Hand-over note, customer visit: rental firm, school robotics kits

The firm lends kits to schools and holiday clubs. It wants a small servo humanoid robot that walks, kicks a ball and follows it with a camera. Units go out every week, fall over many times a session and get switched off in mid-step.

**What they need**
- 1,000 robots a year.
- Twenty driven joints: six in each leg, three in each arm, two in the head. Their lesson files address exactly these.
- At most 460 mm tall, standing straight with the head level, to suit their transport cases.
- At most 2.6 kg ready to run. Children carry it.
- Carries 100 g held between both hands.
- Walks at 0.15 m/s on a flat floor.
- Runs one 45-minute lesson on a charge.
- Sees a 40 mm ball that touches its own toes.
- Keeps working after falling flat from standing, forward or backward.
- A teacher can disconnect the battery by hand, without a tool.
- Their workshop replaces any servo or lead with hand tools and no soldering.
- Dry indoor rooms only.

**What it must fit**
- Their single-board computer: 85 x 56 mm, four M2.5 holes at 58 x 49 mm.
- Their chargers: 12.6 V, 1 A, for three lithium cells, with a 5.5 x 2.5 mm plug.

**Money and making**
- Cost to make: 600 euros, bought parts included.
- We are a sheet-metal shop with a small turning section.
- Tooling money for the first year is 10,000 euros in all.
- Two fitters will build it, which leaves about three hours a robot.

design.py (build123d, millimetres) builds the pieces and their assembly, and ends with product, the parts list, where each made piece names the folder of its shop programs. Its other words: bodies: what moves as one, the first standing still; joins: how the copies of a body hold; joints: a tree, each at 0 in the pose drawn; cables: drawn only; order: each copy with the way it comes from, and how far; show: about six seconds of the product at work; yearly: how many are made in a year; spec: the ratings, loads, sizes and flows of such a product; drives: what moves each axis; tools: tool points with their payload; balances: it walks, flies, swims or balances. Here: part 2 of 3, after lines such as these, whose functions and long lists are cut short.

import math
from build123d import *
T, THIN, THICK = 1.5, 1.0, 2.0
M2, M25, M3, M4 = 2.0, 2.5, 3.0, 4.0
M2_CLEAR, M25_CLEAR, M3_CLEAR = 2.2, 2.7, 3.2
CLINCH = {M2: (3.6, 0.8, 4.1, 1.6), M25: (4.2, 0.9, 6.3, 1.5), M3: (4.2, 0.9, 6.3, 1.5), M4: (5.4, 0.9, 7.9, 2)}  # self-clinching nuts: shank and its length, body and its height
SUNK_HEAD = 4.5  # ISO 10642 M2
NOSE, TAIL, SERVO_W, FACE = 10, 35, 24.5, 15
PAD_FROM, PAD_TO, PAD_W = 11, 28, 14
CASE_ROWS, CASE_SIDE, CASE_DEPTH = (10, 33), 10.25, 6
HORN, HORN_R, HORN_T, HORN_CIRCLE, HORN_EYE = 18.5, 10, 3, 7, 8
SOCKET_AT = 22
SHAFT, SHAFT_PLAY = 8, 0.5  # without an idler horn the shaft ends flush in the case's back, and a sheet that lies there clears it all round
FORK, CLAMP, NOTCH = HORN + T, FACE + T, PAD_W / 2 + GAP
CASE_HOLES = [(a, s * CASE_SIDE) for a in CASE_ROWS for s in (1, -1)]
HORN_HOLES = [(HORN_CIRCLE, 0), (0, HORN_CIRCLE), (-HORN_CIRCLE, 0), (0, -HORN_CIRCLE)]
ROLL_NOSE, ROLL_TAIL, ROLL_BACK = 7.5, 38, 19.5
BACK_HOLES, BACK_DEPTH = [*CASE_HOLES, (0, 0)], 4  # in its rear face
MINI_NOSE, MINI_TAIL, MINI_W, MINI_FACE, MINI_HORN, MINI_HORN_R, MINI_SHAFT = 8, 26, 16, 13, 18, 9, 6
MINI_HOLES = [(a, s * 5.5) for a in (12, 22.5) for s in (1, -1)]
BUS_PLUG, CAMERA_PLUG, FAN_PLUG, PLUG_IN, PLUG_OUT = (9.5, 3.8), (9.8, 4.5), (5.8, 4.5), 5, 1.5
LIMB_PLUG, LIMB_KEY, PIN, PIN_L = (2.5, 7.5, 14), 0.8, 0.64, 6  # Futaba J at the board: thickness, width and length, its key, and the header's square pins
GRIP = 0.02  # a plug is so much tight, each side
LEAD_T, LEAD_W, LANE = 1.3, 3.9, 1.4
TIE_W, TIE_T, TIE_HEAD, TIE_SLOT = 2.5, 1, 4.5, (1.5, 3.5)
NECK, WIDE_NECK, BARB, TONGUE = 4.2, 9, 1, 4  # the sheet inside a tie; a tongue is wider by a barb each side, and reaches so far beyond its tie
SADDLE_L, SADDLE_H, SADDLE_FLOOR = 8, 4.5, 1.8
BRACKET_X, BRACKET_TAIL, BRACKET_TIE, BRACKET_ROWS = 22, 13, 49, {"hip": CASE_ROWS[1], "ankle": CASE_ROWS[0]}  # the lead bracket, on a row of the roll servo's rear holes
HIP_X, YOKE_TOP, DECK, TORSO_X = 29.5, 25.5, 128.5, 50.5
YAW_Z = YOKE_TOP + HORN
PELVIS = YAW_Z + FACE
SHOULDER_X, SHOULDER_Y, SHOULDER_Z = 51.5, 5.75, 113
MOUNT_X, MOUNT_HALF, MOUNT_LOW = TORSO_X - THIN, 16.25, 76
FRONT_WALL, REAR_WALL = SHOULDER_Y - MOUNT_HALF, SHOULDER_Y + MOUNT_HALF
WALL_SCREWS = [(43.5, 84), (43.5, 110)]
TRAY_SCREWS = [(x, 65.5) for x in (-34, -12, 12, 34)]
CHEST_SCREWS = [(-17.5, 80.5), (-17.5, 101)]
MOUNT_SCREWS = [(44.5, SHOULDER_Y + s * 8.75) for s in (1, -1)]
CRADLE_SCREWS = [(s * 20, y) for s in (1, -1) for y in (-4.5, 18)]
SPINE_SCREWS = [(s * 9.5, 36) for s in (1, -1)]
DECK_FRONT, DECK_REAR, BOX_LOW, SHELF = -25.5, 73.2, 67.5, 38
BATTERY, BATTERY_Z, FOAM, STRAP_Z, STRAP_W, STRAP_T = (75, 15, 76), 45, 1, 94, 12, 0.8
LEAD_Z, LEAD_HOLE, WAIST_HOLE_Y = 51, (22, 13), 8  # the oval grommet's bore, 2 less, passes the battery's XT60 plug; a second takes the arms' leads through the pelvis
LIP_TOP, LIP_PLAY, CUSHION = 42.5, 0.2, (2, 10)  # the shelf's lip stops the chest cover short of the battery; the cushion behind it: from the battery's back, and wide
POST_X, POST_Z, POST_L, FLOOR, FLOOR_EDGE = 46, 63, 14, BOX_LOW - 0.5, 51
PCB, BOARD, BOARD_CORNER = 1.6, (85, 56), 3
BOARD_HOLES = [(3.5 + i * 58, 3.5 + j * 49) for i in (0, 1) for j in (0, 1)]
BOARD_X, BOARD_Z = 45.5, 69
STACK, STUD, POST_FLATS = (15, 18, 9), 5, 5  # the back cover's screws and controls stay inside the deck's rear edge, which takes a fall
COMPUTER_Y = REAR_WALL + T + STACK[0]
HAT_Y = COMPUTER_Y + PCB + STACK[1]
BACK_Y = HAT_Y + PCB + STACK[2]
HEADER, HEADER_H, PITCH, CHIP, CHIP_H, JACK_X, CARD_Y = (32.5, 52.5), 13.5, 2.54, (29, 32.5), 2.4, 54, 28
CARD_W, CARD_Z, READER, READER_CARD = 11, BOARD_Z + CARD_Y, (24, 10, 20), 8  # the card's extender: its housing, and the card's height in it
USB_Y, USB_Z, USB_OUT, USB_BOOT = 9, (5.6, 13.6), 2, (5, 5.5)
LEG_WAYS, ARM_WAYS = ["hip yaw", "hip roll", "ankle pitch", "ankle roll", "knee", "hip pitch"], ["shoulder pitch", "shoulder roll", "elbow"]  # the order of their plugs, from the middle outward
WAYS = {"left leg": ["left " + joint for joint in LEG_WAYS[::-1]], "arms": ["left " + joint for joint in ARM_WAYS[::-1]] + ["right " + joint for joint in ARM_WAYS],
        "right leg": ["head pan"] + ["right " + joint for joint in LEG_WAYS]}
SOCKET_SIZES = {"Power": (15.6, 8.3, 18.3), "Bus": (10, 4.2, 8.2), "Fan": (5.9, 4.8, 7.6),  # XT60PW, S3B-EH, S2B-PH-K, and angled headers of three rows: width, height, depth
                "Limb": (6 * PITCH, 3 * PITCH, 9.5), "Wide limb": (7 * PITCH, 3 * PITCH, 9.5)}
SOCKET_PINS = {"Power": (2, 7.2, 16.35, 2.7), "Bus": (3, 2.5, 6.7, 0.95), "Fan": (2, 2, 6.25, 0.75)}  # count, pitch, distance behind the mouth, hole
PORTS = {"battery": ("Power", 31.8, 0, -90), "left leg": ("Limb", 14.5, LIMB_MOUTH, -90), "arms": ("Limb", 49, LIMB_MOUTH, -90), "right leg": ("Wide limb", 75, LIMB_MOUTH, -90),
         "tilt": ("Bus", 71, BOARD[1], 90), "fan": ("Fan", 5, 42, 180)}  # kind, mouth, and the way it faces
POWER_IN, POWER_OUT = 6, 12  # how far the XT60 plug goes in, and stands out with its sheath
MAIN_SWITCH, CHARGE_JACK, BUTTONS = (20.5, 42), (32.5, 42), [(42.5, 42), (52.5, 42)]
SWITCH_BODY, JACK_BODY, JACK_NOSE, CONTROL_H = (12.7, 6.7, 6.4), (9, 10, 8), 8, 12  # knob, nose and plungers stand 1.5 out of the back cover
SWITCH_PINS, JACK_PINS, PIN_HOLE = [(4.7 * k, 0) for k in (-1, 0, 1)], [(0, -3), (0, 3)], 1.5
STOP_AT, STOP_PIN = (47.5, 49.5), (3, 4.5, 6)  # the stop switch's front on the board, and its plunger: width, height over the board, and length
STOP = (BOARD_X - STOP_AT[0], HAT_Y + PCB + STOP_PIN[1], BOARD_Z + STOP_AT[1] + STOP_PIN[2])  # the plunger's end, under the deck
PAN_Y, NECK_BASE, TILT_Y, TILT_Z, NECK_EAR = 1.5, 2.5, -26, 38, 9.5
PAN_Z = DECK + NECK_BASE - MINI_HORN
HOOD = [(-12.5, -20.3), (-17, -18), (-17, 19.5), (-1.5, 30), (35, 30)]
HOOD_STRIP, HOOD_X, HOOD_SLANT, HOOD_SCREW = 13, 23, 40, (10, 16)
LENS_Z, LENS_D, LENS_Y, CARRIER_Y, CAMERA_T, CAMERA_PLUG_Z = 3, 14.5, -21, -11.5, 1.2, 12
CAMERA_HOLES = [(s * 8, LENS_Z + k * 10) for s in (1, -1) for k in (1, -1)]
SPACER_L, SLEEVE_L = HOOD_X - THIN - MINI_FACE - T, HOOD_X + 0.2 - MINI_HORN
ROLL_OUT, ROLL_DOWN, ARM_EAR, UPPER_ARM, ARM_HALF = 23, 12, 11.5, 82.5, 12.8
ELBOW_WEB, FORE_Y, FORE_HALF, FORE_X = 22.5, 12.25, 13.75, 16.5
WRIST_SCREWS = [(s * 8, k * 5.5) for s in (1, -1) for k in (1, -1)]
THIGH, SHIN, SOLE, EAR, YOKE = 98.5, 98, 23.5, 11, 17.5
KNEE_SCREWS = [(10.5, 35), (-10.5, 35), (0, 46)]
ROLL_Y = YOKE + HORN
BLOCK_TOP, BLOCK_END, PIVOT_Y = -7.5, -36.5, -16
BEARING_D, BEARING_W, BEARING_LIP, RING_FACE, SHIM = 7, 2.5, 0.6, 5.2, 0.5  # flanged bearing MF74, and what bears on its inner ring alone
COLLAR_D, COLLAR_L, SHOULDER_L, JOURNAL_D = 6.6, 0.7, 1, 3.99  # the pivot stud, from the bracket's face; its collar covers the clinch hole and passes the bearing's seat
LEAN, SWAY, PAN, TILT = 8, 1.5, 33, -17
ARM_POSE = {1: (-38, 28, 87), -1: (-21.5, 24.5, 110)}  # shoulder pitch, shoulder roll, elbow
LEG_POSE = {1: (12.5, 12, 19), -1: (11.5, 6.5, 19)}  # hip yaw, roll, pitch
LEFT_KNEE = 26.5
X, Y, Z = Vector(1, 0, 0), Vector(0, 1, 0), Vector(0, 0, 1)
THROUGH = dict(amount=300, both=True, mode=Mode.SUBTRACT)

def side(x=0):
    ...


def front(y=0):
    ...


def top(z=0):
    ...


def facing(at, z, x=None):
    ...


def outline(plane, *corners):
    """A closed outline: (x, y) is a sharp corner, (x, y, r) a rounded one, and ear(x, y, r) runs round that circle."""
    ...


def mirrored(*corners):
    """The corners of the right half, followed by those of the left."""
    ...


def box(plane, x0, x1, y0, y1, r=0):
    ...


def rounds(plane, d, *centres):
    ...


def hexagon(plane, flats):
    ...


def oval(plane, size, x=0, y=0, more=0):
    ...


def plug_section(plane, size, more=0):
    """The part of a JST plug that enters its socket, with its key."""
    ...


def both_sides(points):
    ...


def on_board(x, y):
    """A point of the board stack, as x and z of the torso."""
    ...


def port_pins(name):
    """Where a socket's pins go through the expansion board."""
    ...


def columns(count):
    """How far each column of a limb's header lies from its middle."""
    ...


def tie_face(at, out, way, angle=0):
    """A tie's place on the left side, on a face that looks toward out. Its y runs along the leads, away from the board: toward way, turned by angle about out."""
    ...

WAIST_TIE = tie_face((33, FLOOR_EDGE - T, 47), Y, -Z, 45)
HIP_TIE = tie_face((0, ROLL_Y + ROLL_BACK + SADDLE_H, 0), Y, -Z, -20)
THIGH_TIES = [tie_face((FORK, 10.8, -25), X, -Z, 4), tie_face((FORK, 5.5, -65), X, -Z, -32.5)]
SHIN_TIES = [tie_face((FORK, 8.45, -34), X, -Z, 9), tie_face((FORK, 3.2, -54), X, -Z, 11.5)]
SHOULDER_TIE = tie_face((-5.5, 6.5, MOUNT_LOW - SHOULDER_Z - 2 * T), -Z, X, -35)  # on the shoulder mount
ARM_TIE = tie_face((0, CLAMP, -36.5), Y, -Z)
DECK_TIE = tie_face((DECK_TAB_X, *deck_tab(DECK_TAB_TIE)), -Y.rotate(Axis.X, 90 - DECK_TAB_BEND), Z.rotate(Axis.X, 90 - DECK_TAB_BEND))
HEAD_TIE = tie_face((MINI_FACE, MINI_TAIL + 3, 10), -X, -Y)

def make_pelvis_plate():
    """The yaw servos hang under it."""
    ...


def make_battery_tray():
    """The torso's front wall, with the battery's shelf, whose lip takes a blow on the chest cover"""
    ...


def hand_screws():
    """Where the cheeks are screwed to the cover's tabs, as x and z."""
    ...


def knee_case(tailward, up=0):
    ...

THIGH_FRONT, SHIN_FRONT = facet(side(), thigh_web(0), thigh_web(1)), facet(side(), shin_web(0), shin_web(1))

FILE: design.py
# ---------------------------------------------------------------- the expansion board

def make_expansion_board():
    """Fuses, main switch, stop switch and their power transistors, charging jack, 5 V converter, bus buffer and ports, inertial unit, buzzer and buttons"""
    with BuildPart() as board:
        extrude(box(top(), 0, BOARD[0], 0, BOARD[1], BOARD_CORNER), amount=PCB)
        extrude(rounds(top(), M25_CLEAR, *BOARD_HOLES), **THROUGH)
        extrude(rounds(top(), SOCKET_PINS["Power"][3], *port_pins("battery")), **THROUGH)
        for (x, y), pins in ((MAIN_SWITCH, SWITCH_PINS), (CHARGE_JACK, JACK_PINS)):
            extrude(rounds(top(), PIN_HOLE, *((x + a, y + b) for a, b in pins)), **THROUGH)
    return board.part


# ---------------------------------------------------------------- bought parts

# The servos' bus sockets, with z pointing out of them
SIDE_SOCKET, TAIL_SOCKET = Plane((SOCKET_AT, SERVO_W / 2, 0), x_dir=Z, z_dir=Y), Plane((TAIL, 0, 0), x_dir=Z, z_dir=X)
ROLL_SOCKET, MINI_SOCKET = Plane((SOCKET_AT, 0, -ROLL_BACK), x_dir=X, z_dir=-Z), Plane((MINI_TAIL, 0, 0), x_dir=Z, z_dir=X)


def shaft_section(shaft, face, play):
    """The output's through shaft with its gear, which keeps it in the case."""
    r, gear = shaft / 2 + play, shaft / 2 + 2.5 + play
    return outline(Plane.XZ, (0, -face), (r, -face), (r, 4 - play), (gear, 4 - play), (gear, 8 + play), (r, 8 + play), (r, face), (0, face))


def case_outline(nose, tail, half, corner):
    return (-nose, half - corner), (corner - nose, half), (tail, half, 1), (tail, -half, 1), (corner - nose, -half), (-nose, corner - half)


def make_servo_case():
    """The output axis is z, the tail points to +x."""
    with BuildPart() as case:
        extrude(outline(top(), *case_outline(NOSE, TAIL, SERVO_W / 2, 3.5)), amount=FACE, both=True)
        for s in (1, -1):
            extrude(box(top(s * FACE), PAD_FROM, PAD_TO, -PAD_W / 2, PAD_W / 2, 1), amount=s * T)
            extrude(rounds(top(s * FACE), M2, *CASE_HOLES), amount=-s * CASE_DEPTH, mode=Mode.SUBTRACT)
            extrude(box(top(s * 9), -NOSE - 1, TAIL + 1, -SERVO_W, SERVO_W), amount=s * 0.3, mode=Mode.SUBTRACT)  # the seams of the three case parts
            extrude(outline(top(s * 9), *case_outline(NOSE - 0.2, TAIL - 0.2, SERVO_W / 2 - 0.2, 3.4)), amount=s * 0.3)
        revolve(shaft_section(SHAFT, FACE, 0.03), Axis.Z, mode=Mode.SUBTRACT)
        for socket in (SIDE_SOCKET, TAIL_SOCKET):
            extrude(plug_section(socket, BUS_PLUG), amount=-PLUG_IN, mode=Mode.SUBTRACT)
    return case.part


def make_roll_case():
    with BuildPart() as case:
        extrude(outline(top(FACE), *case_outline(ROLL_NOSE, ROLL_TAIL, SERVO_W / 2, 3.5)), amount=-FACE - ROLL_BACK)
        chamfer(case.faces().sort_by(Axis.Z)[0].edges(), 0.4)
        extrude(box(top(FACE), PAD_FROM, PAD_TO, -PAD_W / 2, PAD_W / 2, 1), amount=T)
        extrude(rounds(top(FACE), M2, *CASE_HOLES), amount=-CASE_DEPTH, mode=Mode.SUBTRACT)
        extrude(rounds(top(-ROLL_BACK), M2, *BACK_HOLES), amount=BACK_DEPTH, mode=Mode.SUBTRACT)
        revolve(shaft_section(SHAFT, FACE, 0.03), Axis.Z, mode=Mode.SUBTRACT)
        extrude(plug_section(ROLL_SOCKET, BUS_PLUG), amount=-PLUG_IN, mode=Mode.SUBTRACT)
    return case.part


def make_mini_case():
    with BuildPart() as case:
        extrude(outline(top(), *case_outline(MINI_NOSE, MINI_TAIL, MINI_W / 2, 2.5)), amount=MINI_FACE, both=True)
        for s in (1, -1):
            extrude(rounds(top(s * MINI_FACE), M2, *MINI_HOLES), amount=-s * CASE_DEPTH, mode=Mode.SUBTRACT)
        revolve(shaft_section(MINI_SHAFT, MINI_FACE, 0.03), Axis.Z, mode=Mode.SUBTRACT)
        extrude(plug_section(MINI_SOCKET, BUS_PLUG), amount=-PLUG_IN, mode=Mode.SUBTRACT)
    return case.part


def output(shaft, face, horn, r, ends):
    """The shaft with the driven horn on +z and, where a fork spans the servo, the idler horn on -z."""
    with BuildPart() as part:
        revolve(shaft_section(shaft, face, 0), Axis.Z)
        for s in ends:
            revolve(outline(Plane.XZ, *((x, s * z) for x, z in ((0, face), (shaft / 2, face), (shaft / 2, horn - HORN_T), (r, horn - HORN_T), (r, horn - 0.4), (r - 0.4, horn), (0, horn)))), Axis.Z)
            extrude(rounds(top(s * horn), M2, *HORN_HOLES), amount=-s * HORN_T, mode=Mode.SUBTRACT)
            extrude(rounds(top(s * horn), M3, (0, 0)), amount=-s * 7, mode=Mode.SUBTRACT)
    return part.part


def make_screw(d, length):
    """ISO 7045."""
    head, high = {M2: (4, 1.6), M25: (5, 2.1), M3: (5.6, 2.4)}[d]
    with BuildPart() as screw:
        revolve(outline(Plane.XZ, (0, -length), (0.38 * d, -length), (d / 2, 0.12 * d - length), (d / 2, 0), (head / 2, 0), (head / 2, 0.43 * high), (0.29 * head, high), (0, high)), Axis.Z)
        with BuildSketch(top(high)):  # the cross recess
            for angle in (0, 90):
                Rectangle(0.5 * head, 0.12 * head, rotation=angle)
        extrude(amount=-0.55 * high, mode=Mode.SUBTRACT)
    return screw.part


def make_socket_screw(length):
    """ISO 4762 M2."""
    with BuildPart() as screw:
        revolve(outline(Plane.XZ, (0, -length), (0.76, -length), (M2 / 2, 0.24 - length), (M2 / 2, 0), (1.9, 0), (1.9, 1.8), (1.75, 2), (0, 2)), Axis.Z)
        extrude(hexagon(top(2), 1.5), amount=-1.1, mode=Mode.SUBTRACT)
    return screw.part


def make_sunk_screw(length):
    """ISO 10642 M2."""
    with BuildPart() as screw:
        revolve(outline(Plane.XZ, (0, -length), (0.8, -length), (M2 / 2, 0.2 - length), (M2 / 2, (M2 - SUNK_HEAD) / 2), (SUNK_HEAD / 2, 0), (0, 0)), Axis.Z)
    return screw.part


def make_clinch_nut(d):
    shank, deep, body, high = CLINCH[d]
    with BuildPart() as nut:
        extrude(rounds(top(), body, (0, 0)), amount=high)
        extrude(rounds(top(), shank + (2 * GRIP if d == M2 else 0), (0, 0)), amount=-deep)
        extrude(rounds(top(), d, (0, 0)), **THROUGH)
    return nut.part


def make_grommet():
    """For a sheet between z = 0 and T."""
    with BuildPart() as grommet:
        extrude(oval(top(), LEAD_HOLE), amount=T)
        for z, way in ((0, -FOAM), (T, FOAM)):
            extrude(oval(top(z), LEAD_HOLE, more=2), amount=way)
        extrude(oval(top(), LEAD_HOLE, more=-2), **THROUGH)
    return grommet.part


def make_standoff(length):
    with BuildPart() as post:
        extrude(hexagon(top(), POST_FLATS), amount=length)
        extrude(rounds(top(), M25, (0, 0)), amount=-STUD)
        extrude(rounds(top(length), M25, (0, 0)), amount=-6, mode=Mode.SUBTRACT)
    return post.part


def make_post():
    with BuildPart() as post:
        extrude(hexagon(top(), 4.5), amount=POST_L)
        extrude(rounds(top(), M25, (0, 0)), **THROUGH)
    return post.part


def ring(bore, outer, high, lip=0):
    with BuildPart() as part:
        extrude(rounds(top(), outer, (0, 0)), amount=high)
        if lip:
            extrude(rounds(top(high), outer + 2 * lip, (0, 0)), amount=-lip)
        extrude(rounds(top(), bore, (0, 0)), **THROUGH)
    return part.part


def make_lock_nut():
    """ISO 10511."""
    with BuildPart() as nut:
        extrude(hexagon(top(), 7), amount=5)
        revolve(outline(Plane.XZ, (M4 / 2, 0), (3.5, 0), (4.1, 0.4), (4.1, 2.8), (3.5, 3.2), (3.3, 3.2), (3.3, 4.5), (2.8, 5), (M4 / 2, 5)), Axis.Z, mode=Mode.INTERSECT)
    return nut.part


def make_plug(size):
    """A JST plug. The socket's mouth is z = 0."""
    with BuildPart() as plug:
        extrude(plug_section(top(), size, GRIP), amount=-PLUG_IN)
        extrude(box(top(), -size[0] / 2, size[0] / 2, -size[1] / 2, size[1] / 2), amount=PLUG_OUT)
    return plug.part


def pin_column(x=0, less=0):
    """The three pins of one servo are drawn as one blade"""
    return box(top(), x - PIN / 2 + less, x + PIN / 2 - less, -PITCH - PIN / 2 + less, PITCH + PIN / 2 - less)


def make_limb_socket(kind):
    """It lies on the board; its pins stand out of z = 0."""
    w, h, deep = SOCKET_SIZES[kind]
    with BuildPart() as socket:
        extrude(box(top(), -w / 2, w / 2, -h / 2, h / 2), amount=-deep)
        extrude([pin_column(x) for x in columns(round(w / PITCH))], amount=PIN_L)
    return socket.part


def make_limb_plug():
    """Turned round, its key would meet the board."""
    t, w, length = LIMB_PLUG
    with BuildPart() as plug:
        extrude(outline(top(), (-t / 2, -w / 2), (t / 2, -w / 2), (t / 2, w / 2 + LIMB_KEY), (t / 2 - LIMB_KEY, w / 2 + LIMB_KEY), (t / 2 - LIMB_KEY, w / 2), (-t / 2, w / 2)), amount=length)
        extrude(pin_column(less=GRIP), amount=PIN_L + 1, mode=Mode.SUBTRACT)
    return plug.part


def power_section(plane, less=0):
    """An XT60 plug, keyed by two bevels."""
    w, h, _ = (size / 2 - less for size in SOCKET_SIZES["Power"])
    return outline(plane, (-w, -h), (w - h / 2, -h), (w, -h / 2), (w, h / 2), (w - h / 2, h), (-w, h))


def make_socket(kind):
    """It lies on the board; the mouth is z = 0."""
    w, h, deep = SOCKET_SIZES[kind]
    with BuildPart() as socket:
        extrude(box(top(), -w / 2, w / 2, -h / 2, h / 2), amount=-deep)
        if kind == "Power":
            extrude(power_section(top(), 0.6), amount=-POWER_IN, mode=Mode.SUBTRACT)
        else:
            extrude(plug_section(top(), BUS_PLUG if kind == "Bus" else FAN_PLUG), amount=-PLUG_IN, mode=Mode.SUBTRACT)
    return socket.part


def make_power_plug():
    with BuildPart() as plug:
        extrude(power_section(top(), 0.6 - GRIP), amount=-POWER_IN)
        extrude(power_section(top()), amount=POWER_OUT)
    return plug.part


def make_tie(count, neck, deep=T):
    """Drawn tight round a neck under z = 0 and so many leads that stand on it along y, and cut off at its head."""
    inside = mirrored((neck / 2, -deep), (neck / 2, 0), (count * LANE / 2 - 0.05, LEAD_W))
    with BuildPart() as tie:
        with BuildSketch(front()):
            add(outline(top(), *inside))
            offset(amount=TIE_T)
        extrude(amount=TIE_W / 2, both=True)
        extrude(box(front(), neck / 2 - TIE_T, neck / 2 - TIE_T + TIE_HEAD, 0.2, 0.2 + TIE_HEAD, 0.5), amount=TIE_HEAD / 2, both=True)
        extrude(outline(front(), *inside), **THROUGH)
    return tie.part


def make_saddle():
    """Its top is z = 0; the tie passes under its two bridges, over the screw."""
    floor = SADDLE_FLOOR - SADDLE_H
    with BuildPart() as saddle:
        extrude(box(top(), -WIDE_NECK / 2, WIDE_NECK / 2, -SADDLE_L / 2, SADDLE_L / 2, 1), amount=-SADDLE_H)
        extrude(box(side(), -TIE_SLOT[1] / 2, TIE_SLOT[1] / 2, floor, -T), **THROUGH)
        extrude(rounds(top(), SUNK_HEAD + 0.5, (0, 0)), amount=floor, mode=Mode.SUBTRACT)
        with Locations((0, 0, floor)):
            CounterSinkHole(M2_CLEAR / 2, SUNK_HEAD / 2, SADDLE_FLOOR, 90)
    return saddle.part


def make_main_switch():
    """Body and knob are drawn as one"""
    with BuildPart() as switch:
        Box(*SWITCH_BODY, align=(Align.CENTER, Align.CENTER, Align.MIN))
        extrude(box(top(), -0.9, 3.1, -2, 2, 0.3), amount=CONTROL_H)
    return switch.part


def make_charge_jack():
    with BuildPart() as jack:
        Box(*JACK_BODY, align=(Align.CENTER, Align.CENTER, Align.MIN))
        extrude(rounds(top(), JACK_NOSE, (0, 0)), amount=CONTROL_H)
        extrude(rounds(top(CONTROL_H), 6, (0, 0)), amount=-9.5, mode=Mode.SUBTRACT)
        extrude(rounds(top(), 2.5, (0, 0)), amount=CONTROL_H - 1.5)
    return jack.part


def make_button():
    """Body and plunger are drawn as one"""
    with BuildPart() as button:
        extrude(box(top(), -3, 3, -3, 3), amount=3.5)
        extrude(rounds(top(), 3.5, (0, 0)), amount=CONTROL_H)
    return button.part


def make_stop_switch():
    """It lies on the board, and its plunger points to y. Body and plunger are drawn as one"""
    d, high, length = STOP_PIN
    with BuildPart() as switch:
        extrude(box(top(), -3.5, 3.5, -4, 0), amount=7)
        extrude(rounds(front(), d, (0, high)), amount=-length)
    return switch.part


def header(z, more=0):
    return box(top(z), HEADER[0] - 10 * PITCH - more, HEADER[0] + 10 * PITCH + more, HEADER[1] - PITCH - more, HEADER[1] + PITCH + more)


def make_computer():
    with BuildPart() as computer:
        extrude(box(top(), 0, BOARD[0], 0, BOARD[1], BOARD_CORNER), amount=PCB)
        extrude(rounds(top(), M25_CLEAR, *BOARD_HOLES), **THROUGH)
        extrude(header(PCB), amount=2.5)
        extrude(header(PCB, -1), amount=8.5)  # the two rows of pins
        extrude(box(top(PCB), CHIP[0] - 7.5, CHIP[0] + 7.5, CHIP[1] - 7.5, CHIP[1] + 7.5), amount=CHIP_H)
        for y, half, start, high in ((USB_Y, 7, 70, 15.5), (27, 7, 70, 15.5), (45.75, 8, 66, 13.5)):  # USB and Ethernet
            extrude(box(top(PCB), start, BOARD[0] + USB_OUT, y - half, y + half), amount=high)
        for y in (USB_Y, 27):
            for z in USB_Z:
                extrude(box(side(BOARD[0] + USB_OUT), y - 6, y + 6, z - 2.25, z + 2.25), amount=-9, mode=Mode.SUBTRACT)
        for x, half, high in ((11.2, 4.5, 3.2), (26, 3.5, 3), (39.5, 3.5, 3), (JACK_X, 3.5, 6)):  # power, video and sound
            extrude(box(top(PCB), x - half, x + half, -0.8, 7), amount=high)
        extrude(rounds(front(), 6, (JACK_X, PCB + 3)), amount=2.5)
        extrude(rounds(front(-2.5), 3.5, (JACK_X, PCB + 3)), amount=-8, mode=Mode.SUBTRACT)
        extrude(box(top(), -2, 13, CARD_Y - CARD_W / 2, CARD_Y + CARD_W / 2), amount=-1.4)  # card socket, with the extender's tongue in it
    return computer.part


def make_card_extender():
    """Brings the memory card to the robot's right side. It is stuck on y = 0, and the card stands out of x = 0."""
    with BuildPart() as extender:
        extrude(box(front(), 0, READER[0], -READER[2] / 2, READER[2] / 2, 2), amount=-READER[1])
        extrude(box(side(), READER_CARD - 0.4, READER_CARD + 0.4, -CARD_W / 2, CARD_W / 2), amount=-2)
    return extender.part


def make_header_socket():
    """Its top, z = 0, is soldered under the expansion board."""
    with BuildPart() as socket:
        extrude(header(0), amount=-HEADER_H)
        extrude(header(-HEADER_H, -1), amount=6.5, mode=Mode.SUBTRACT)
    return socket.part


def make_cooler():
    with BuildPart() as cooler:
        extrude(box(top(), -12.5, 12.5, -12.5, 12.5, 2), amount=9)
        with GridLocations(4, 1, 5, 1):
            Box(2.5, 30, 2 * 3, mode=Mode.SUBTRACT)
        extrude(box(top(), -12.5, 12.5, -12.5, 12.5, 2), amount=1)
        extrude(rounds(top(3), 23, (0, 0)), amount=6, mode=Mode.SUBTRACT)
        extrude(rounds(top(3), 11, (0, 0)), amount=5.5)
        with Locations((0, 0, 6)), PolarLocations(8, 7):
            Box(6, 0.6, 4.5, rotation=(45, 0, 0))
    return cooler.part


def make_usb_plug():
    with BuildPart() as plug:
        extrude(box(top(), -6 - GRIP, 6 + GRIP, -2.25, 2.25), amount=-9)
        extrude(box(top(), -7, 7, -3.5, USB_BOOT[0], 1), amount=USB_BOOT[1])
    return plug.part


def make_battery():
    with BuildPart() as battery:
        extrude(box(top(), -BATTERY[0] / 2, BATTERY[0] / 2, -BATTERY[1], 0, 2), amount=BATTERY[2])
        fillet(battery.edges().filter_by(Plane.XY), 1.8)
    return battery.part


def make_battery_pad():
    """One behind the battery and one before it."""
    with BuildPart() as pad:
        extrude(box(front(), -BATTERY[0] / 2, BATTERY[0] / 2, BATTERY_Z, BATTERY_Z + BATTERY[2], 2), amount=FOAM)
        extrude(box(front(), -LEAD_HOLE[0] / 2 - 2, LEAD_HOLE[0] / 2 + 2, SHELF, LEAD_Z + LEAD_HOLE[1] / 2 + 2, 2), **THROUGH)
    return pad.part


def make_battery_cushion():
    with BuildPart() as cushion:
        extrude(box(top(SHELF), -BATTERY[0] / 2 + 2, BATTERY[0] / 2 - 2, -sum(CUSHION), -CUSHION[0]), amount=BATTERY_Z - SHELF)
    return cushion.part


def make_strap():
    half, y = BATTERY[0] / 2, -2 * FOAM - BATTERY[1]
    with BuildPart() as strap:
        for more, mode in ((STRAP_T, Mode.ADD), (0, Mode.SUBTRACT)):
            extrude(outline(top(), *mirrored((half + more, y - more, 0.1 + more), (half + more, T + more))), amount=STRAP_W / 2, both=True, mode=mode)
    return strap.part


def camera_socket():
    return Plane((0, CARRIER_Y + 4, CAMERA_PLUG_Z), x_dir=-X, z_dir=Y)


def make_camera():
    """Its board has an insulating back."""
    y = CARRIER_Y - CAMERA_T
    with BuildPart() as camera:
        extrude(box(front(CARRIER_Y), -11.5, 11.5, LENS_Z - 12.5, LENS_Z + 12.5, 1.5), amount=CAMERA_T)
        extrude(rounds(front(), M2_CLEAR, *CAMERA_HOLES), **THROUGH)
        extrude(rounds(front(y), LENS_D, (0, LENS_Z)), amount=y - LENS_Y)  # M12 x 0.5 lens in its holder
        chamfer(camera.faces().sort_by(Axis.Y)[0].edges(), 0.5)
        extrude(rounds(front(LENS_Y), 9.5, (0, LENS_Z)), amount=-1.5, mode=Mode.SUBTRACT)
        extrude(box(camera_socket(), -4.7, 4.7, -2.6, 2.6), amount=-4)
        extrude(plug_section(camera_socket(), CAMERA_PLUG), amount=-PLUG_IN, mode=Mode.SUBTRACT)
    return camera.part


def make_lens():
    with BuildPart() as lens:
        extrude(rounds(front(LENS_Y + 0.2), 9.5, (0, LENS_Z)), amount=-1.3)
        fillet(lens.faces().sort_by(Axis.Y)[0].edges(), 0.8)
    return lens.part


# ---------------------------------------------------------------- links and joints

def turned(at, axis, angle):
    return Pos(at) * Location((0, 0, 0), tuple(axis), angle)


def way_of(frame, way):
    return (frame * Pos(way)).position - frame.position


def leg_joints(s, knee):
    """Name, link, place, axis, angle and range of each joint down to the knee."""
    yaw, roll, pitch = LEG_POSE[s]
    return [("hip yaw", "hip yoke", (s * HIP_X, 0, 0), Z * s, yaw, (-45, 45)), ("hip roll", "hip block", (0, 0, 0), Y * -s, roll, (-15, 50)),
            ("hip pitch", "thigh", (0, 0, 0), -X, pitch, (-30, 100)), ("knee", "shin", (0, 0, -THIGH), X, knee, (0, 125))]


def ankle_frame(s, knee):
    frame = Rot(LEAN, SWAY, 0)
    for _, _, at, axis, angle, _ in leg_joints(s, knee):
        frame *= turned(at, axis, angle)
    return frame * Pos(0, 0, -SHIN)


def standing_knee(s):
    """The knee angle that brings this ankle as low as the left one."""
    low, high = 20, 60
    for _ in range(30):
        knee = (low + high) / 2
        low, high = (knee, high) if ankle_frame(s, knee).position.Z < ankle_frame(1, LEFT_KNEE).position.Z else (low, knee)
    return knee


def level_ankle(s, knee):
    """The two ankle joints, set so that the sole lies flat. The pitch ends backward just before the shin's web meets the roll servo."""
    up = way_of(ankle_frame(s, knee).inverse(), Z)
    return [("ankle pitch", "ankle block", (0, 0, -SHIN), -X, math.degrees(math.atan2(up.Y, up.Z)), (-48, 82)), ("ankle roll", "foot", (0, 0, 0), Y * s, s * math.degrees(math.asin(up.X)), (-35, 35))]


FRAME = {"torso": Pos(0, 0, SOLE - ankle_frame(1, LEFT_KNEE).position.Z) * Rot(LEAN, SWAY, 0)}
SIDES = {1: "left ", -1: "right "}
JOINTS, DRIVES, JOINS, CABLES, PLACES, BODIES, SOCKETS, PLUGGING, TIES = [], [], [], [], {}, {"torso": []}, {}, {}, {}


def chain(prefix, joints):
    on = "torso"
    for name, link, at, axis, angle, (low, high) in joints:
        link = prefix + link
        FRAME[link], BODIES[link] = FRAME[on] * turned(at, axis, angle), []
        JOINTS.append({"name": prefix + name, "type": "hinge", "on": on, "moves": link, "at": FRAME[link].position, "axis": way_of(FRAME[link], axis), "range": [round(low - angle, 1), round(high - angle, 1)]})
        on = link


chain("", [("head pan", "neck", (0, PAN_Y, DECK), Z, PAN, (-90, 90)), ("head tilt", "head", (0, TILT_Y, TILT_Z), X, TILT, (-30, 60))])
for s, prefix in SIDES.items():
    pitch, roll, elbow = ARM_POSE[s]
    chain(prefix, [("shoulder pitch", "shoulder", (s * SHOULDER_X, SHOULDER_Y, SHOULDER_Z), -X, pitch, (-115, 115)),
                   ("shoulder roll", "upper arm", (s * ROLL_OUT, 0, -ROLL_DOWN), Y * -s, roll, (0, 150)), ("elbow", "forearm", (0, 0, -UPPER_ARM), -X, elbow, (0, 115))])
    chain(prefix, leg_joints(s, standing_knee(s)) + level_ankle(s, standing_knee(s)))
for s, prefix in SIDES.items():  # the roll servos pass each other: in the knee's whole range if the leg squats, in the yaw's if the other leg makes way
    named = {joint["name"]: joint for joint in JOINTS}
    named[prefix + "knee"]["after"] = {prefix + "hip pitch": 43, prefix + "ankle pitch": 46}
    named[prefix + "hip yaw"]["after"] = {SIDES[-s] + "hip roll": 30, SIDES[-s] + "hip yaw": -40}


# ---------------------------------------------------------------- places, and the order of assembly

def place(piece, link, at=Location()):
    PLACES.setdefault(piece, []).append(FRAME[link] * at)
    BODIES[link].append(f"{piece}-{len(PLACES[piece])}")
    return BODIES[link][-1]


def put(copies, link, way, travel=40):
    return [{"put": [copies] if isinstance(copies, str) else copies, "from": way_of(FRAME[link], way), "travel": travel}]


def fit(piece, link, way, at=Location(), travel=40):
    return put(place(piece, link, at), link, way, travel)


def group(name, steps, link, way, travel=60):
    return [{"group": name, "steps": steps}] + put("@" + name, link, way, travel)


def screws(size, link, way, points):
    return put([place("Screw " + size, link, facing(p, way)) for p in points], link, way, 12)


def clinch(d, host, link, way, points, out=None):
    """Nuts that are pressed into a sheet before it is fitted; their bodies stand at points, toward way. out: the way into a channel."""
    nuts = [place(f"Clinch nut M{d:g}", link, facing(p, way)) for p in points]
    JOINS.extend([nut, host, "press"] for nut in nuts)  # the sheet flows into the groove of the shank
    return [{"put": nuts, "path": [way_of(FRAME[link], way * 3), way_of(FRAME[link], out)]}] if out else put(nuts, link, way, 3)

def with_nuts(piece, link, d, nuts, at=Location(), out=None):
    """The steps that make a sheet ready; nuts: the way their bodies stand and their points, for each face."""
    host = place(piece, link, at)
    return host + " with nuts", [{"put": [host]}] + [step for way, points in nuts for step in clinch(d, host, link, way, points, out)]


def horn_screws(link, centre, way, x, middle=True, t=T, head=""):
    """Four screws through an ear into the horn, whose face is at centre, and the horn's centre screw."""
    face = Plane(centre, x_dir=x, z_dir=way)
    steps = screws(("M2x4" if t == T else "M2x5") + head, link, way, [face.from_local_coords((*h, t)) for h in HORN_HOLES])
    return steps + (screws("M3x5", link, way, [centre]) if middle else [])


def plug_in(name, host, link, mouth, piece):
    """A lead's plug in a socket. SOCKETS keeps the mouth, and PLUGGING the step, until the order calls for it."""
    plug = place(piece, link, mouth)
    JOINS.append([plug, host, "press"])  # held by its contacts and friction ribs
    SOCKETS[name], PLUGGING[name] = (link, Plane(mouth)), put(plug, link, way_of(mouth, Z), 7)


def tie(name, s, host, link, face, piece="Lead tie 2"):
    """A cable tie on the left (1) or the right (-1). TIES keeps the middle of its leads, their way, and the way that they stand."""
    at, out, way, head = (Vector(s * v.X, v.Y, v.Z) for v in (face.origin, face.z_dir, face.y_dir, face.x_dir))
    copy = place(piece, link, facing(at, out, head))
    JOINS.append([copy, host, "tie"])
    TIES[name] = link, at + out * LEAD_W / 2, way, out * s
    return [{"put": [copy], "in_place": "tied"}]


def latest(piece):
    return f"{piece}-{len(PLACES[piece])}"


def servo(joint, case_at, horn_at, socket, both, kind="Servo"):
    """One joint's servo, whose lead is plugged into socket while it lies on the bench. case_at and horn_at are a link and a place in it."""
    (case_link, case_place), (horn_link, horn_place) = case_at, horn_at
    case, out = place(kind + " case", case_link, case_place), place(kind + (" output with idler" if both else " output"), horn_link, horn_place)
    rated, peak, speed = (0.9, 1.2, 300) if kind == "Small servo" else (2.5, 3.4, 315 if "yaw" in joint else 330)
    DRIVES.append({"joint": joint, "by": [case, out], "rated": rated, "peak": peak, "speed": speed, "brake": False})
    plug_in(joint, case, case_link, case_place * socket.location, "Bus plug")
    return [{"put": [case, out]}] + PLUGGING.pop(joint)


def large(joint, case_link, horn_link, centre, horn_centre, tail, flank, socket, horn_x, both=True, horn=None):
    """A large servo, by the ways that its tail, the flank with the side socket and a single horn point."""
    axis = tail.cross(flank)
    return servo(joint, (case_link, facing(centre, axis, tail)), (horn_link, facing(horn_centre, horn or axis, horn_x)), socket, both)


def block(s, kind, yoke_link, pitch_link, down):
    """A hip's or an ankle's two servos, built into their yoke. down: the way their tails point."""
    link, name = f"{SIDES[s]}{kind} block", SIDES[s] + kind
    frame, o = facing((0, 0, 0), -down, X * -down.Z), (0, 0, 0)
    at = lambda *p: (frame * Pos(p)).position
    roll = servo(name + " roll", (link, facing(Y * ROLL_Y, -Y, down)), (yoke_link, facing(Y * ROLL_Y, -Y, X)), ROLL_SOCKET, both=False, kind="Roll servo")
    roll += fit("Block carrier", link, -Y, frame) + screws("M2x6", link, -Y, [at(b, ROLL_Y - CLAMP, -a) for a, b in CASE_HOLES])
    back, row = ROLL_Y + ROLL_BACK, down * BRACKET_ROWS[kind]
    roll += fit("Lead bracket", link, Y, facing(row, Z * s, X * s), 20) + screws("M2x5", link, Y, [row + Vector(k * CASE_SIDE, back + T, 0) for k in (1, -1)])
    if kind == "hip":
        roll += fit("Tie saddle", link, Y, facing(HIP_TIE.origin, Y, Vector(s * HIP_TIE.x_dir.X, 0, HIP_TIE.x_dir.Z)), 10) + screws("M2x5 sunk", link, Y, [(0, back + SADDLE_FLOOR, 0)])
    steps = group(name + " roll servo", roll, link, Y, 50) + horn_screws(yoke_link, (0, YOKE, 0), -Y, X, t=THICK, head=" socket")
    steps += [{"group": name + " pitch servo", "steps": large(name + " pitch", link, pitch_link, o, (0, 0, -SHIN * (kind == "ankle")), down, Y, SIDE_SOCKET, Y)},  # its lead goes through the carrier's window first
              {"put": [f"@{name} pitch servo"], "path": [way_of(FRAME[link], Y * -3), way_of(FRAME[link], down * 55)]}]
    steps += group(*with_nuts("Pivot bracket", link, M4, [(Y, [(0, PIVOT_Y + T, 0)])], frame), link, down, 50)
    for s in (1, -1):
        steps += screws("M2x6", link, X * s, [(s * CLAMP, b, down.Z * a) for a, b in CASE_HOLES])
    on_stud = lambda piece, y: fit(piece, link, -Y, facing((0, y, 0), -Y, X), 14)
    ring_in = PIVOT_Y - SHOULDER_L
    ring_out = ring_in - BEARING_W
    steps += on_stud("Pivot stud", PIVOT_Y)
    inner, outer = place("Bearing inner ring", link, facing((0, ring_in, 0), -Y)), place("Bearing outer ring", yoke_link, facing((0, ring_in, 0), -Y))
    JOINS.append([outer, BODIES[yoke_link][0 if kind == "ankle" else 1], "glue"])  # retaining compound, which sets after the nut is tight: the flange stands 0.2 off the ear, and the balls carry no clamping force
    return steps + put([inner, outer], link, -Y, 12) + on_stud(f"Shim {SHIM}", ring_out) + on_stud("Pivot nut", ring_out - SHIM)


def fork_screws(link, axis, x, centre=Vector(), t=T):
    return [step for s in (1, -1) for step in horn_screws(link, centre + axis * s * HORN, axis * s, x, t=t)]


def leg(s):
    p = SIDES[s]
    yoke, thigh, shin, foot = (p + link for link in ("hip yoke", "thigh", "shin", "foot"))
    steps = large(p + "hip yaw", "torso", yoke, (s * HIP_X, 0, YAW_Z), (0, 0, YAW_Z), Y, X * -s, SIDE_SOCKET, X, both=False, horn=-Z)
    steps += screws("M2x5", "torso", -Z, [(s * HIP_X + b, a, YAW_Z - FACE) for a, b in CASE_HOLES])  # the case's own screws
    steps += fit("Hip yoke", yoke, -Z, Rot(0, 180, 0)) + horn_screws(yoke, (0, 0, YOKE_TOP), -Z, X, t=THICK) + block(s, "hip", yoke, thigh, -Z)
    hip_bracket = latest("Lead bracket")
    tail, up = (Vector(0, *knee_case(*way)) + Z * THIGH for way in ((1, 0), (0, 1)))
    knee = large(p + "knee", thigh, shin, (0, 0, -THIGH), (0, 0, 0), tail, up, SIDE_SOCKET, Y)
    knee += group(*with_nuts("Knee mount", thigh, M25, [(THIGH_FRONT.z_dir, [THIGH_FRONT.from_local_coords((*h, 2 * T)) for h in KNEE_SCREWS])]), thigh, tail, 40)
    for k in (1, -1):
        knee += screws("M2x6", thigh, X * k, [(k * CLAMP, *knee_case(a, b)) for a, b in CASE_HOLES])
    upper = [{"put": [place("Thigh", thigh)]}] + group(p + "knee servo", knee, thigh, THIGH_FRONT.z_dir)
    upper += screws("M2.5x5", thigh, -THIGH_FRONT.z_dir, [THIGH_FRONT.from_local_coords(h) for h in KNEE_SCREWS])
    steps += group(p + "upper leg", upper, thigh, -Z) + fork_screws(thigh, X, Y)
    steps += fit("Shin", shin, -Z) + fork_screws(shin, X, Y)
    lower = [{"put": [place(p.capitalize() + "foot", foot)]}] + block(s, "ankle", foot, shin, Z)
    steps += group(p + "ankle", lower, shin, -Z) + fork_screws(shin, X, Y, Z * -SHIN)  # the foot is rolled on its joint until its inner rim lies below these screws
    on_bracket = lambda row, way: tie_face((BRACKET_X, BRACKET_TIE, row), X, way)
    steps += tie(p + "ankle", s, latest("Lead bracket"), p + "ankle block", on_bracket(BRACKET_ROWS["ankle"], Y))  # the leads are tied from the foot upward, each loop to its length
    steps += tie(p + "lower shin", s, latest("Shin"), shin, SHIN_TIES[1]) + tie(p + "upper shin", s, latest("Shin"), shin, SHIN_TIES[0])
    steps += tie(p + "lower thigh", s, latest("Thigh"), thigh, THIGH_TIES[1]) + tie(p + "upper thigh", s, latest("Thigh"), thigh, THIGH_TIES[0], "Lead tie 3")
    steps += tie(p + "hip side", s, hip_bracket, p + "hip block", on_bracket(-BRACKET_ROWS["hip"], -Y), "Lead tie 3") + tie(p + "hip", s, latest("Tie saddle"), p + "hip block", HIP_TIE, "Lead tie 5")
    return group(p + "leg", steps, "torso", -Z) + screws("M2x6", "torso", Z, [(s * HIP_X + b, a, PELVIS + T) for a, b in CASE_HOLES[:2]])


def shoulder(s):
    """The arm's two other leads are tied to the mount on the bench; all three go down through the pelvis's grommet while the torso is open."""
    p, centre = SIDES[s], Vector(s * (SHOULDER_X - HORN), SHOULDER_Y, SHOULDER_Z)
    steps = large(p + "shoulder pitch", "torso", p + "shoulder", centre, (-s * HORN, 0, 0), -Z, Y, TAIL_SOCKET, Y, both=False, horn=X * s)
    nuts = [(Y * k, [(s * x, SHOULDER_Y - k * (MOUNT_HALF - T), z) for x, z in WALL_SCREWS]) for k in (1, -1)] + [(-Z, [(s * x, y, DECK - 2 * T) for x, y in MOUNT_SCREWS])]
    steps += group(*with_nuts("Shoulder mount", "torso", M2, nuts, facing(centre + X * s * FACE, Z, X * s)), "torso", X * s, 40)
    steps += screws("M2x6", "torso", X * s, [centre + Vector(s * CLAMP, b, -a) for a, b in CASE_HOLES])
    steps += tie(p + "shoulder", s, latest("Shoulder mount"), "torso", Plane(Pos(MOUNT_X - T, SHOULDER_Y, SHOULDER_Z) * SHOULDER_TIE.location))
    steps = group(p + "shoulder servo", steps, "torso", X * s)
    return steps + screws("M2x5", "torso", -Y, [(s * x, FRONT_WALL - T, z) for x, z in WALL_SCREWS]) + screws("M2x5", "torso", Y, [(s * x, REAR_WALL + T, z) for x, z in WALL_SCREWS])


def arm(s):
    p, mid = SIDES[s], -UPPER_ARM / 2
    fork, upper, fore = p + "shoulder", p + "upper arm", p + "forearm"
    _, steps = with_nuts("Arm bracket", upper, M2, [(Z, [(x, y, mid + T) for x, y in HORN_HOLES[::2]])], Pos(0, 0, mid))
    upper_bracket = latest("Arm bracket")
    steps += group(*with_nuts("Arm bracket", upper, M2, [(-Z, [(x, y, mid - T) for x, y in HORN_HOLES[1::2]])], facing((0, 0, mid), -Z, Y)), upper, -Z, 20)
    steps += screws("M2x5", upper, Z, [(x, y, mid + T) for x, y in HORN_HOLES[1::2]]) + screws("M2x5", upper, -Z, [(x, y, mid - T) for x, y in HORN_HOLES[::2]])
    steps += group(p + "roll servo", large(p + "shoulder roll", upper, fork, (0, 0, 0), (s * ROLL_OUT, 0, -ROLL_DOWN), -Z, X * -s, SIDE_SOCKET, X), upper, Z)
    steps += group(p + "elbow servo", large(p + "elbow", upper, fore, (0, 0, -UPPER_ARM), (0, 0, 0), Z, Y, SIDE_SOCKET, Y), upper, -Z)
    for k in (1, -1):
        steps += screws("M2x6", upper, Y * k, [(b, k * CLAMP, -a) for a, b in CASE_HOLES[2:]]) + screws("M2x6", upper, X * k, [(k * CLAMP, b, a - UPPER_ARM) for a, b in CASE_HOLES[2:]])
    frame = facing((0, FORE_Y, 0), Z, X * s)
    hand = [{"put": [place("Elbow fork", fore)]}]
    for cheek, k in (("Forearm cheek A", -s), ("Forearm cheek B", s)):
        hand += group(*with_nuts(cheek, fore, M2, [(-Z, [(x, FORE_Y + y, -ELBOW_WEB - T) for x, y in WRIST_SCREWS if y * k > 0])], frame), fore, -Z, 40)
    hand += screws("M2x5", fore, Z, [(x, FORE_Y + y, THICK - ELBOW_WEB) for x, y in WRIST_SCREWS])
    hand += group(*with_nuts("Hand cover", fore, M25, [(Y * -k, [(s * x, FORE_Y + k * (FORE_HALF - 2 * T), z) for x, z in hand_screws()]) for k in (1, -1)], frame, Vector(-30 * s, 0, 15)), fore, X * s, 40)
    for k in (1, -1):
        hand += screws("M2.5x5 black", fore, Y * k, [(s * x, FORE_Y + k * FORE_HALF, z) for x, z in hand_screws()])
    steps += group(fore, hand, fore, -Z) + fork_screws(fore, X, Y, t=THICK)
    return (fit("Shoulder fork", fork, X * s, facing((0, 0, 0), Z, X * s)) + horn_screws(fork, (0, 0, 0), X * s, Y, t=THICK)
            + group(p + "arm", steps, fork, X * s) + fork_screws(fork, Y, X, Vector(s * ROLL_OUT, 0, -ROLL_DOWN), THICK) + tie(p + "arm", s, upper_bracket, upper, ARM_TIE, "Arm tie"))


def boards():
    """They go into the open back of the torso, and come out again with the deck and the head in place."""
    stack = lambda y: facing((BOARD_X, y, BOARD_Z), Y, -X)
    posts = lambda k, y: put([place(f"Standoff {STACK[k]}", "torso", facing((x, y, z), Y, X)) for x, z in (on_board(*h) for h in BOARD_HOLES)], "torso", Y, 10)
    on_computer, on_hat = stack(COMPUTER_Y), stack(HAT_Y)
    extender = place("Card extender", "torso", Pos(2 - TORSO_X, REAR_WALL + T, CARD_Z))
    steps = [{"put": [extender], "path": [way_of(FRAME["torso"], way) for way in (X * 3, Y * 55)]}] + posts(0, REAR_WALL + T)
    computer, cooler = place("Computer", "torso", on_computer), place("Cooler", "torso", on_computer * Pos(*CHIP, PCB + CHIP_H))
    plug_in("USB", computer, "torso", on_computer * facing((BOARD[0] + USB_OUT, USB_Y, USB_Z[1]), X, Y), "USB plug")
    steps += put(computer, "torso", Y) + put(cooler, "torso", Y) + posts(1, COMPUTER_Y + PCB)
    board, header_socket = place("Expansion board", "torso", on_hat), place("Header socket", "torso", on_hat)
    on_top = [place(piece, "torso", on_hat * Pos(*at, PCB)) for piece, at in (("Main switch", MAIN_SWITCH), ("Charging jack", CHARGE_JACK), ("Stop switch", STOP_AT), *(("Button", b) for b in BUTTONS))]
    for name, (kind, x, y, angle) in PORTS.items():
        mouth = on_hat * Pos(x, y, PCB + SOCKET_SIZES[kind][1] / 2) * Rot(0, 0, angle) * facing((0, 0, 0), X, Y)
        on_top.append(place(kind + " socket", "torso", mouth))
        if name in WAYS:
            for joint, aside in zip(WAYS[name], columns(len(WAYS[name]))):
                plug_in(joint + " port", on_top[-1], "torso", mouth * Pos(aside, 0, 0), "Limb plug")
        else:
            plug_in(name + " port", on_top[-1], "torso", mouth, kind + " plug")
    JOINS.extend([[cooler, computer, "glue"], [extender, "Board plate-1", "glue"], *([copy, board, "solder"] for copy in (header_socket, *on_top))])  # thermal tape under the cooler, foam tape under the extender
    steps += group("expansion board", [{"put": [board]}] + put(header_socket, "torso", -Y) + put(on_top, "torso", Y), "torso", Y) + posts(2, HAT_Y + PCB)
    cap = fit("Stop cap", "torso", Z, Pos(*STOP), 15)
    JOINS.append([latest("Stop cap"), latest("Stop switch"), "press"])
    return steps + PLUGGING.pop("fan port") + PLUGGING.pop("USB") + cap


def deck():
    pan = servo("head pan", ("torso", facing((0, PAN_Y, PAN_Z), Z, Y)), ("neck", Pos(0, 0, PAN_Z - DECK)), MINI_SOCKET, both=False, kind="Small servo")
    pan += group(*with_nuts("Pan cradle", "torso", M2, [(-Z, [(*h, DECK - 2 * T) for h in CRADLE_SCREWS])]), "torso", -Z, 40) + screws("M2x6", "torso", -Z, [(b, PAN_Y + a, PAN_Z - MINI_FACE - T) for a, b in MINI_HOLES])
    pan += fit("Deck", "torso", Z, travel=80) + screws("M2x5", "torso", Z, [(*h, DECK) for h in CRADLE_SCREWS])
    return group("deck", pan, "torso", Z, 80) + screws("M2x5", "torso", Z, [(*h, DECK) for h in both_sides(MOUNT_SCREWS) + SPINE_SCREWS])


def battery():
    """Its own plug is passed through the grommet. The strap is threaded while the room behind the wall is empty, and stays in when a pack is changed."""
    y = FRONT_WALL - T
    grommet = place("Grommet", "torso", facing((0, FRONT_WALL, LEAD_Z), -Y, X))
    rear, fore = (place("Battery pad", "torso", Pos(0, y - depth, 0)) for depth in (0, FOAM + BATTERY[1]))
    cushion, pack = (place(piece, "torso", Pos(0, y - FOAM, z)) for piece, z in (("Battery cushion", 0), ("Battery", BATTERY_Z)))
    strap = place("Battery strap", "torso", Pos(0, y, STRAP_Z))
    JOINS.extend([[grommet, "Battery tray-1", "snap"], [rear, "Battery tray-1", "glue"], [cushion, "Battery tray-1", "glue"], [fore, pack, "glue"]])
    JOINS.extend([[strap, pack, "tie"], [strap, "Battery tray-1", "tie"]])  # closed by hook and loop
    return put(grommet, "torso", -Y, 6) + put(cushion, "torso", Z, 12) + [step for copy in (rear, pack, fore) for step in put(copy, "torso", -Y)] + [{"put": [strap], "in_place": "threaded"}]


def covers():
    steps = fit("Chest cover", "torso", -Y)
    for s in (1, -1):
        steps += screws("M2x5", "torso", X * s, [(s * TORSO_X, *h) for h in CHEST_SCREWS])
    steps += fit("Back cover", "torso", Y)
    return steps + screws("M2.5x6", "torso", Y, [(x, BACK_Y + T, z) for x, z in (on_board(*h) for h in BOARD_HOLES)] + [(s * POST_X, REAR_WALL + T + POST_L + T, POST_Z) for s in (1, -1)])


def head():
    axis = Vector(0, TILT_Y, TILT_Z)
    camera = place("Camera", "head")
    _, inside = with_nuts("Camera carrier", "head", M2, [(Y, [(x, CARRIER_Y + T, z) for x, z in CAMERA_HOLES])])
    inside += [step for s in SIDES for step in clinch(M3, "Camera carrier-1", "head", X * -s, [(s * MINI_FACE, *HOOD_SCREW)])] + put([camera, place("Camera lens", "head")], "head", -Y)
    inside += screws("M2x4", "head", -Y, [(x, CARRIER_Y - CAMERA_T, z) for x, z in CAMERA_HOLES])
    plug_in("camera", camera, "head", camera_socket().location, "Camera plug")
    inside += PLUGGING.pop("camera") + group("tilt servo", servo("head tilt", ("head", facing((0, 0, 0), X, Y)), ("neck", facing(axis, X, Y)), MINI_SOCKET, both=True, kind="Small servo"), "head", Y)
    for s in (1, -1):
        inside += screws("M2x6", "head", X * s, [(s * (MINI_FACE + T), *h) for h in MINI_HOLES])
    inside += tie("head", 1, "Camera carrier-1", "head", HEAD_TIE)
    steps = fit("Neck fork", "neck", Z) + horn_screws("neck", (0, 0, NECK_BASE), Z, X) + group("camera head", inside, "neck", Z)
    for s in (1, -1):
        steps += horn_screws("neck", axis + X * s * MINI_HORN, X * s, Y, middle=False)
    hood = [{"put": [place("Head hood", "head")]}] + fit("Lens rim", "head", -Y, facing((0, HOOD[1][0], LENS_Z), -Y), 10)
    JOINS.append([latest("Lens rim"), latest("Head hood"), "glue"])
    steps += group("hood with rim", hood, "head", -Y, 70)
    for s in (1, -1):
        steps += fit("Hood spacer", "head", Y, facing((s * (MINI_FACE + T), *HOOD_SCREW), X * s), 30) + screws("M3x12", "head", X * s, [(s * HOOD_X, *HOOD_SCREW)])
        steps += fit("Hood sleeve", "neck", X * s, facing(axis + X * s * MINI_HORN, X * s), 10) + screws("M3x10", "neck", X * s, [axis + X * s * (MINI_HORN + SLEEVE_L)])
    return steps


def board_plate():
    name, steps = with_nuts("Board plate", "torso", M2, [(-Z, [(*h, DECK - 2 * T) for h in SPINE_SCREWS])])
    steps += clinch(M25, "Board plate-1", "torso", -Y, [(x, REAR_WALL, z) for x, z in (on_board(*h) for h in BOARD_HOLES)])
    steps += put([place("Cover post", "torso", facing((s * POST_X, REAR_WALL + T, POST_Z), Y, X)) for s in SIDES], "torso", Y, 10)
    return group(name, steps + screws("M2.5x6", "torso", -Y, [(s * POST_X, REAR_WALL, POST_Z) for s in SIDES]), "torso", Z, 70)


_, ORDER = with_nuts("Pelvis plate", "torso", M2, [(Y, [(x, FRONT_WALL + T, z) for x, z in TRAY_SCREWS])])
ORDER += fit("Grommet", "torso", Z, Pos(0, WAIST_HOLE_Y, PELVIS), 6)
JOINS.append([latest("Grommet"), "Pelvis plate-1", "snap"])
ORDER += group(*with_nuts("Battery tray", "torso", M2, [(X * -s, [(s * (MOUNT_X - T), *h) for h in CHEST_SCREWS]) for s in SIDES]), "torso", -Y, 40)
ORDER += screws("M2x5 sunk", "torso", -Y, [(x, FRONT_WALL - T, z) for x, z in TRAY_SCREWS]) + leg(1) + leg(-1) + board_plate()
ORDER += screws("M2x8", "torso", Z, [(x, y, PELVIS + 2 * T) for x, y in both_sides([(HIP_X + b, a) for a, b in CASE_HOLES[2:]])])
ORDER += battery() + shoulder(1) + shoulder(-1) + deck() + boards() + covers() + arm(1) + arm(-1) + head()
ORDER += [step for name in PLUGGING if name != "battery port" for step in PLUGGING[name]]  # the leads are plugged into the board from outside and tied, and the battery's comes last
ORDER += [step for s, p in SIDES.items() for step in tie(p + "waist", s, "Back cover-1", "torso", WAIST_TIE, "Lead tie 5")] + tie("deck", 1, "Deck-1", "torso", DECK_TIE) + PLUGGING["battery port"]


# ---------------------------------------------------------------- leads

USB_LEAD, BATTERY_LEAD, THIN_LEAD, RIBBON = 2, 2.4, 1.2, 0.3  # the camera's lead; the battery's 16 AWG silicone wires; the fan's pair; the card's extender
BEND, DROP = 3.2, 6  # a fixed bend's radius, in thicknesses; how far a lead hangs straight from its plug on the board

# Only the loops move. Each hangs between two ties, and is a tenth or more longer than they ever lie apart; no lead passes between a web and a servo.
# From this tie: to that one, the loop's length, and how it bulges
LOOPS = {"waist": ("hip", 80, (-12, -35, 5)), "hip side": ("upper thigh", 88, (30, 18, 0)), "lower thigh": ("upper shin", 75, (1, -11, -8)), "lower shin": ("ankle", 102, (3, -31, -30)),
         "shoulder": ("arm", 135, (-30, 48, 16)), "deck": ("head", 130, (-38, -16, -24))}


def behind(name, length=PLUG_OUT, aside=Vector()):
    """Where a lead leaves the back of a plug: its link, the point and the way."""
    link, mouth = SOCKETS[name]
    return link, mouth.origin + mouth.z_dir * length + aside, mouth.z_dir


def port(joint):
    return behind(joint + " port", LIMB_PLUG[2])


def beyond(name, lane):
    """Where the lead in this lane leaves a tie, toward its servo."""
    link, middle, way, stand = TIES[name]
    return link, middle + way.cross(stand) * lane * LANE, way


def before(name, lane):
    link, point, way = beyond(name, lane)
    return link, point, -way


def run(start, corners, end, first=0, last=0, d=LEAD_T):
    """A fixed stretch round the corners, which are points of start's link. first, last: how far it runs straight at each end, or else one bend's radius."""
    radius, (link, a, out), (_, b, back) = BEND * d, start, end
    points = [a, a + out * (first or radius), *(Vector(c) for c in corners), b + back * (last or radius), b]
    through = [(a, out)]
    for last_point, here, next_point in zip(points, points[1:], points[2:]):
        come, go = (here - last_point).normalized(), (next_point - here).normalized()
        reach = radius * math.tan(math.radians(come.get_angle(go)) / 2)
        through += [(p, way) for p, way in ((here - come * reach, come), (here + go * reach, go)) if (p - through[-1][0]).length > 0.3 and (p - b).length > 0.3]
    return [[link, (FRAME[link] * Pos(p)).position, way_of(FRAME[link], way)] for p, way in through + [(b, -back)]]


def loop(name, lane, s=0, count=12):
    """The free stretch from this tie to the next, without its ends."""
    (other, length, (x, y, z)), p = LOOPS[name], SIDES.get(s, "")
    (link_a, a, out, stand_a), (link_b, b, on, stand_b) = ((link, (FRAME[link] * Pos(at)).position, *(way_of(FRAME[link], v) for v in ways)) for link, at, *ways in (TIES[p + name], TIES[p + other]))
    bulge, low, high = way_of(FRAME[link_a], Vector((s or 1) * x, y, z)), 0, length
    for _ in range(20):
        reach = (low + high) / 2
        middle = Edge.make_bezier(a, a + out * reach, a + out * reach + bulge, b - on * reach + bulge, b - on * reach, b)
        low, high = (reach, high) if middle.length < length else (low, reach)
    aside = lambda u: (middle % u).cross(stand_a * (1 - u) + stand_b * u).normalized() * lane * LANE
    return [[link_a if u < 0.5 else link_b, middle @ u + aside(u), middle % u] for u in (k / count for k in range(1, count))]


def lead(through, d=LEAD_T, finish="black plastic"):
    CABLES.append({"d": d, "finish": finish, "through": through})


def leg_leads(s):
    """Five leads cross the hip's yaw and roll behind the pelvis. Hip pitch, knee and ankle pitch are crossed outside the outer cheeks."""
    p, sided = SIDES[s], lambda *points: [(s * x, y, z) for x, y, z in points]
    rear, outside = ROLL_Y + ROLL_BACK + SADDLE_H + LEAD_W / 2, BRACKET_X + LEAD_W / 2
    into_block = lambda z: sided((13.2, 50, z), (14.4, 24, z), (13, 15, z))

    def to_hip(joint, lane):
        return run(port(p + joint), [], before(p + "waist", lane), DROP, 5.5) + loop("waist", lane, s)

    def to_thigh(joint, lane):
        row = lane * LANE - BRACKET_ROWS["hip"]
        round_bracket = run(beyond(p + "hip", lane), sided((9 + lane * LANE, rear, row)), before(p + "hip side", lane), last=rear - BRACKET_TIE)
        return to_hip(joint, lane) + round_bracket + loop("hip side", lane, s)

    def to_ankle(joint, lane):
        down_thigh = run(beyond(p + "upper thigh", lane - 0.5), [], before(p + "lower thigh", lane), last=11)
        down_shin = run(beyond(p + "upper shin", lane), [], before(p + "lower shin", lane))
        return to_thigh(joint, lane - 0.5) + down_thigh + loop("lower thigh", lane, s) + down_shin + loop("lower shin", lane, s)

    lead(run(port(p + "hip yaw"), [], behind(p + "hip yaw"), DROP, 6.5))
    lead(to_hip("hip roll", -2) + run(beyond(p + "hip", -2), [], behind(p + "hip roll")))
    lead(to_hip("hip pitch", 2) + run(beyond(p + "hip", 2), sided((13.2, rear, -SOCKET_AT)) + into_block(-SOCKET_AT)[1:], behind(p + "hip pitch"), last=5.8))
    lead(to_thigh("knee", 1) + run(beyond(p + "upper thigh", 1), sided((FORK + LEAD_W / 2, 7.3, -54.5)), behind(p + "knee"), last=18))
    lead(to_ankle("ankle pitch", -0.5) + run(beyond(p + "ankle", -0.5), sided((15, 59, SOCKET_AT)) + into_block(SOCKET_AT), behind(p + "ankle pitch"), 10, 5.8))
    lead(to_ankle("ankle roll", 0.5) + run(beyond(p + "ankle", 0.5), [], behind(p + "ankle roll"), 13, 5.5))


def arm_leads(s):
    """They run forward under the pelvis and up through its grommet. Two leave the waist's open side, and cross the shoulder in one loop behind it."""
    p = SIDES[s]

    def to_waist(joint, z):
        x, low = s * (ARM_WAYS.index(joint) + 0.5) * PITCH, port(p + joint)[1].Z - DROP
        return [(x, WAIST_HOLE_Y, low), (x, WAIST_HOLE_Y, z)]

    def to_arm(joint, lane, z):
        return run(port(p + joint), to_waist(joint, z), before(p + "shoulder", lane), DROP, 6) + loop("shoulder", lane, s)

    lead(run(port(p + "shoulder pitch"), to_waist("shoulder pitch", 72), behind(p + "shoulder pitch"), DROP))
    lead(to_arm("shoulder roll", -0.5, 68) + run(beyond(p + "arm", -0.5), [(s * -20, 17, -45)], behind(p + "shoulder roll"), 8.5, 5))
    lead(to_arm("elbow", 0.5, 65) + run(beyond(p + "arm", 0.5), [], behind(p + "elbow")))


for s in SIDES:
    leg_leads(s)
    arm_leads(s)
lead(run(port("head pan"), [(-14, 46, 55), (-9, 31, 70)], behind("head pan"), DROP, 5))
lead(run(behind("tilt port"), [], before("deck", 0.7), 3, 3) + loop("deck", 0.7) + run(beyond("head", 0.7), [(0, 19, 10), (0, 32, 10)], behind("head tilt"), 10, 4.5))
lead(run(behind("USB", USB_BOOT[1] / 2, Y * USB_BOOT[0])[:2] + (Y,), [(-44.25, 65, 106)], before("deck", -0.5), 7.9, 11, USB_LEAD) + loop("deck", -0.5) + run(beyond("head", -0.5), [], behind("camera"), 10, 10, USB_LEAD), USB_LEAD)
FAN_OUT = ("torso", Vector(BOARD_X - CHIP[0] + 12.5, COMPUTER_Y + 11, BOARD_Z + CHIP[1] + 9.5), X)
lead(run(FAN_OUT, [], behind("fan port"), 18.2, 5.2, THIN_LEAD), THIN_LEAD)
CARD_OUT, CARD_IN = ("torso", Vector(2 - TORSO_X + READER[0], REAR_WALL + T + READER_CARD, CARD_Z), X), ("torso", Vector(BOARD_X + 2, COMPUTER_Y - 0.7, CARD_Z), X)
lead(run(CARD_OUT, [(-18, 35, CARD_Z), (BOARD_X + 3, 35, CARD_Z)], CARD_IN, 2, 1, RIBBON), RIBBON)
for k, colour in ((1, "red"), (-1, "black")):  # the battery's own leads run back between the yaw servos
    lead(run(("torso", Vector(k * 4, FRONT_WALL - T - FOAM, LEAD_Z), Y), [], behind("battery port", POWER_OUT, X * k * SOCKET_PINS["Power"][1] / 2), 50, 8, BATTERY_LEAD), BATTERY_LEAD, colour + " rubber")


def copies(piece, shape):
    return [at * shape for at in PLACES[piece]]


if __name__ == "__main__":
    assembly = Compound(children=[
        *copies("Pelvis plate", make_pelvis_plate()),  # Pelvis plate
        *copies("Battery tray", make_battery_tray()),  # Battery tray
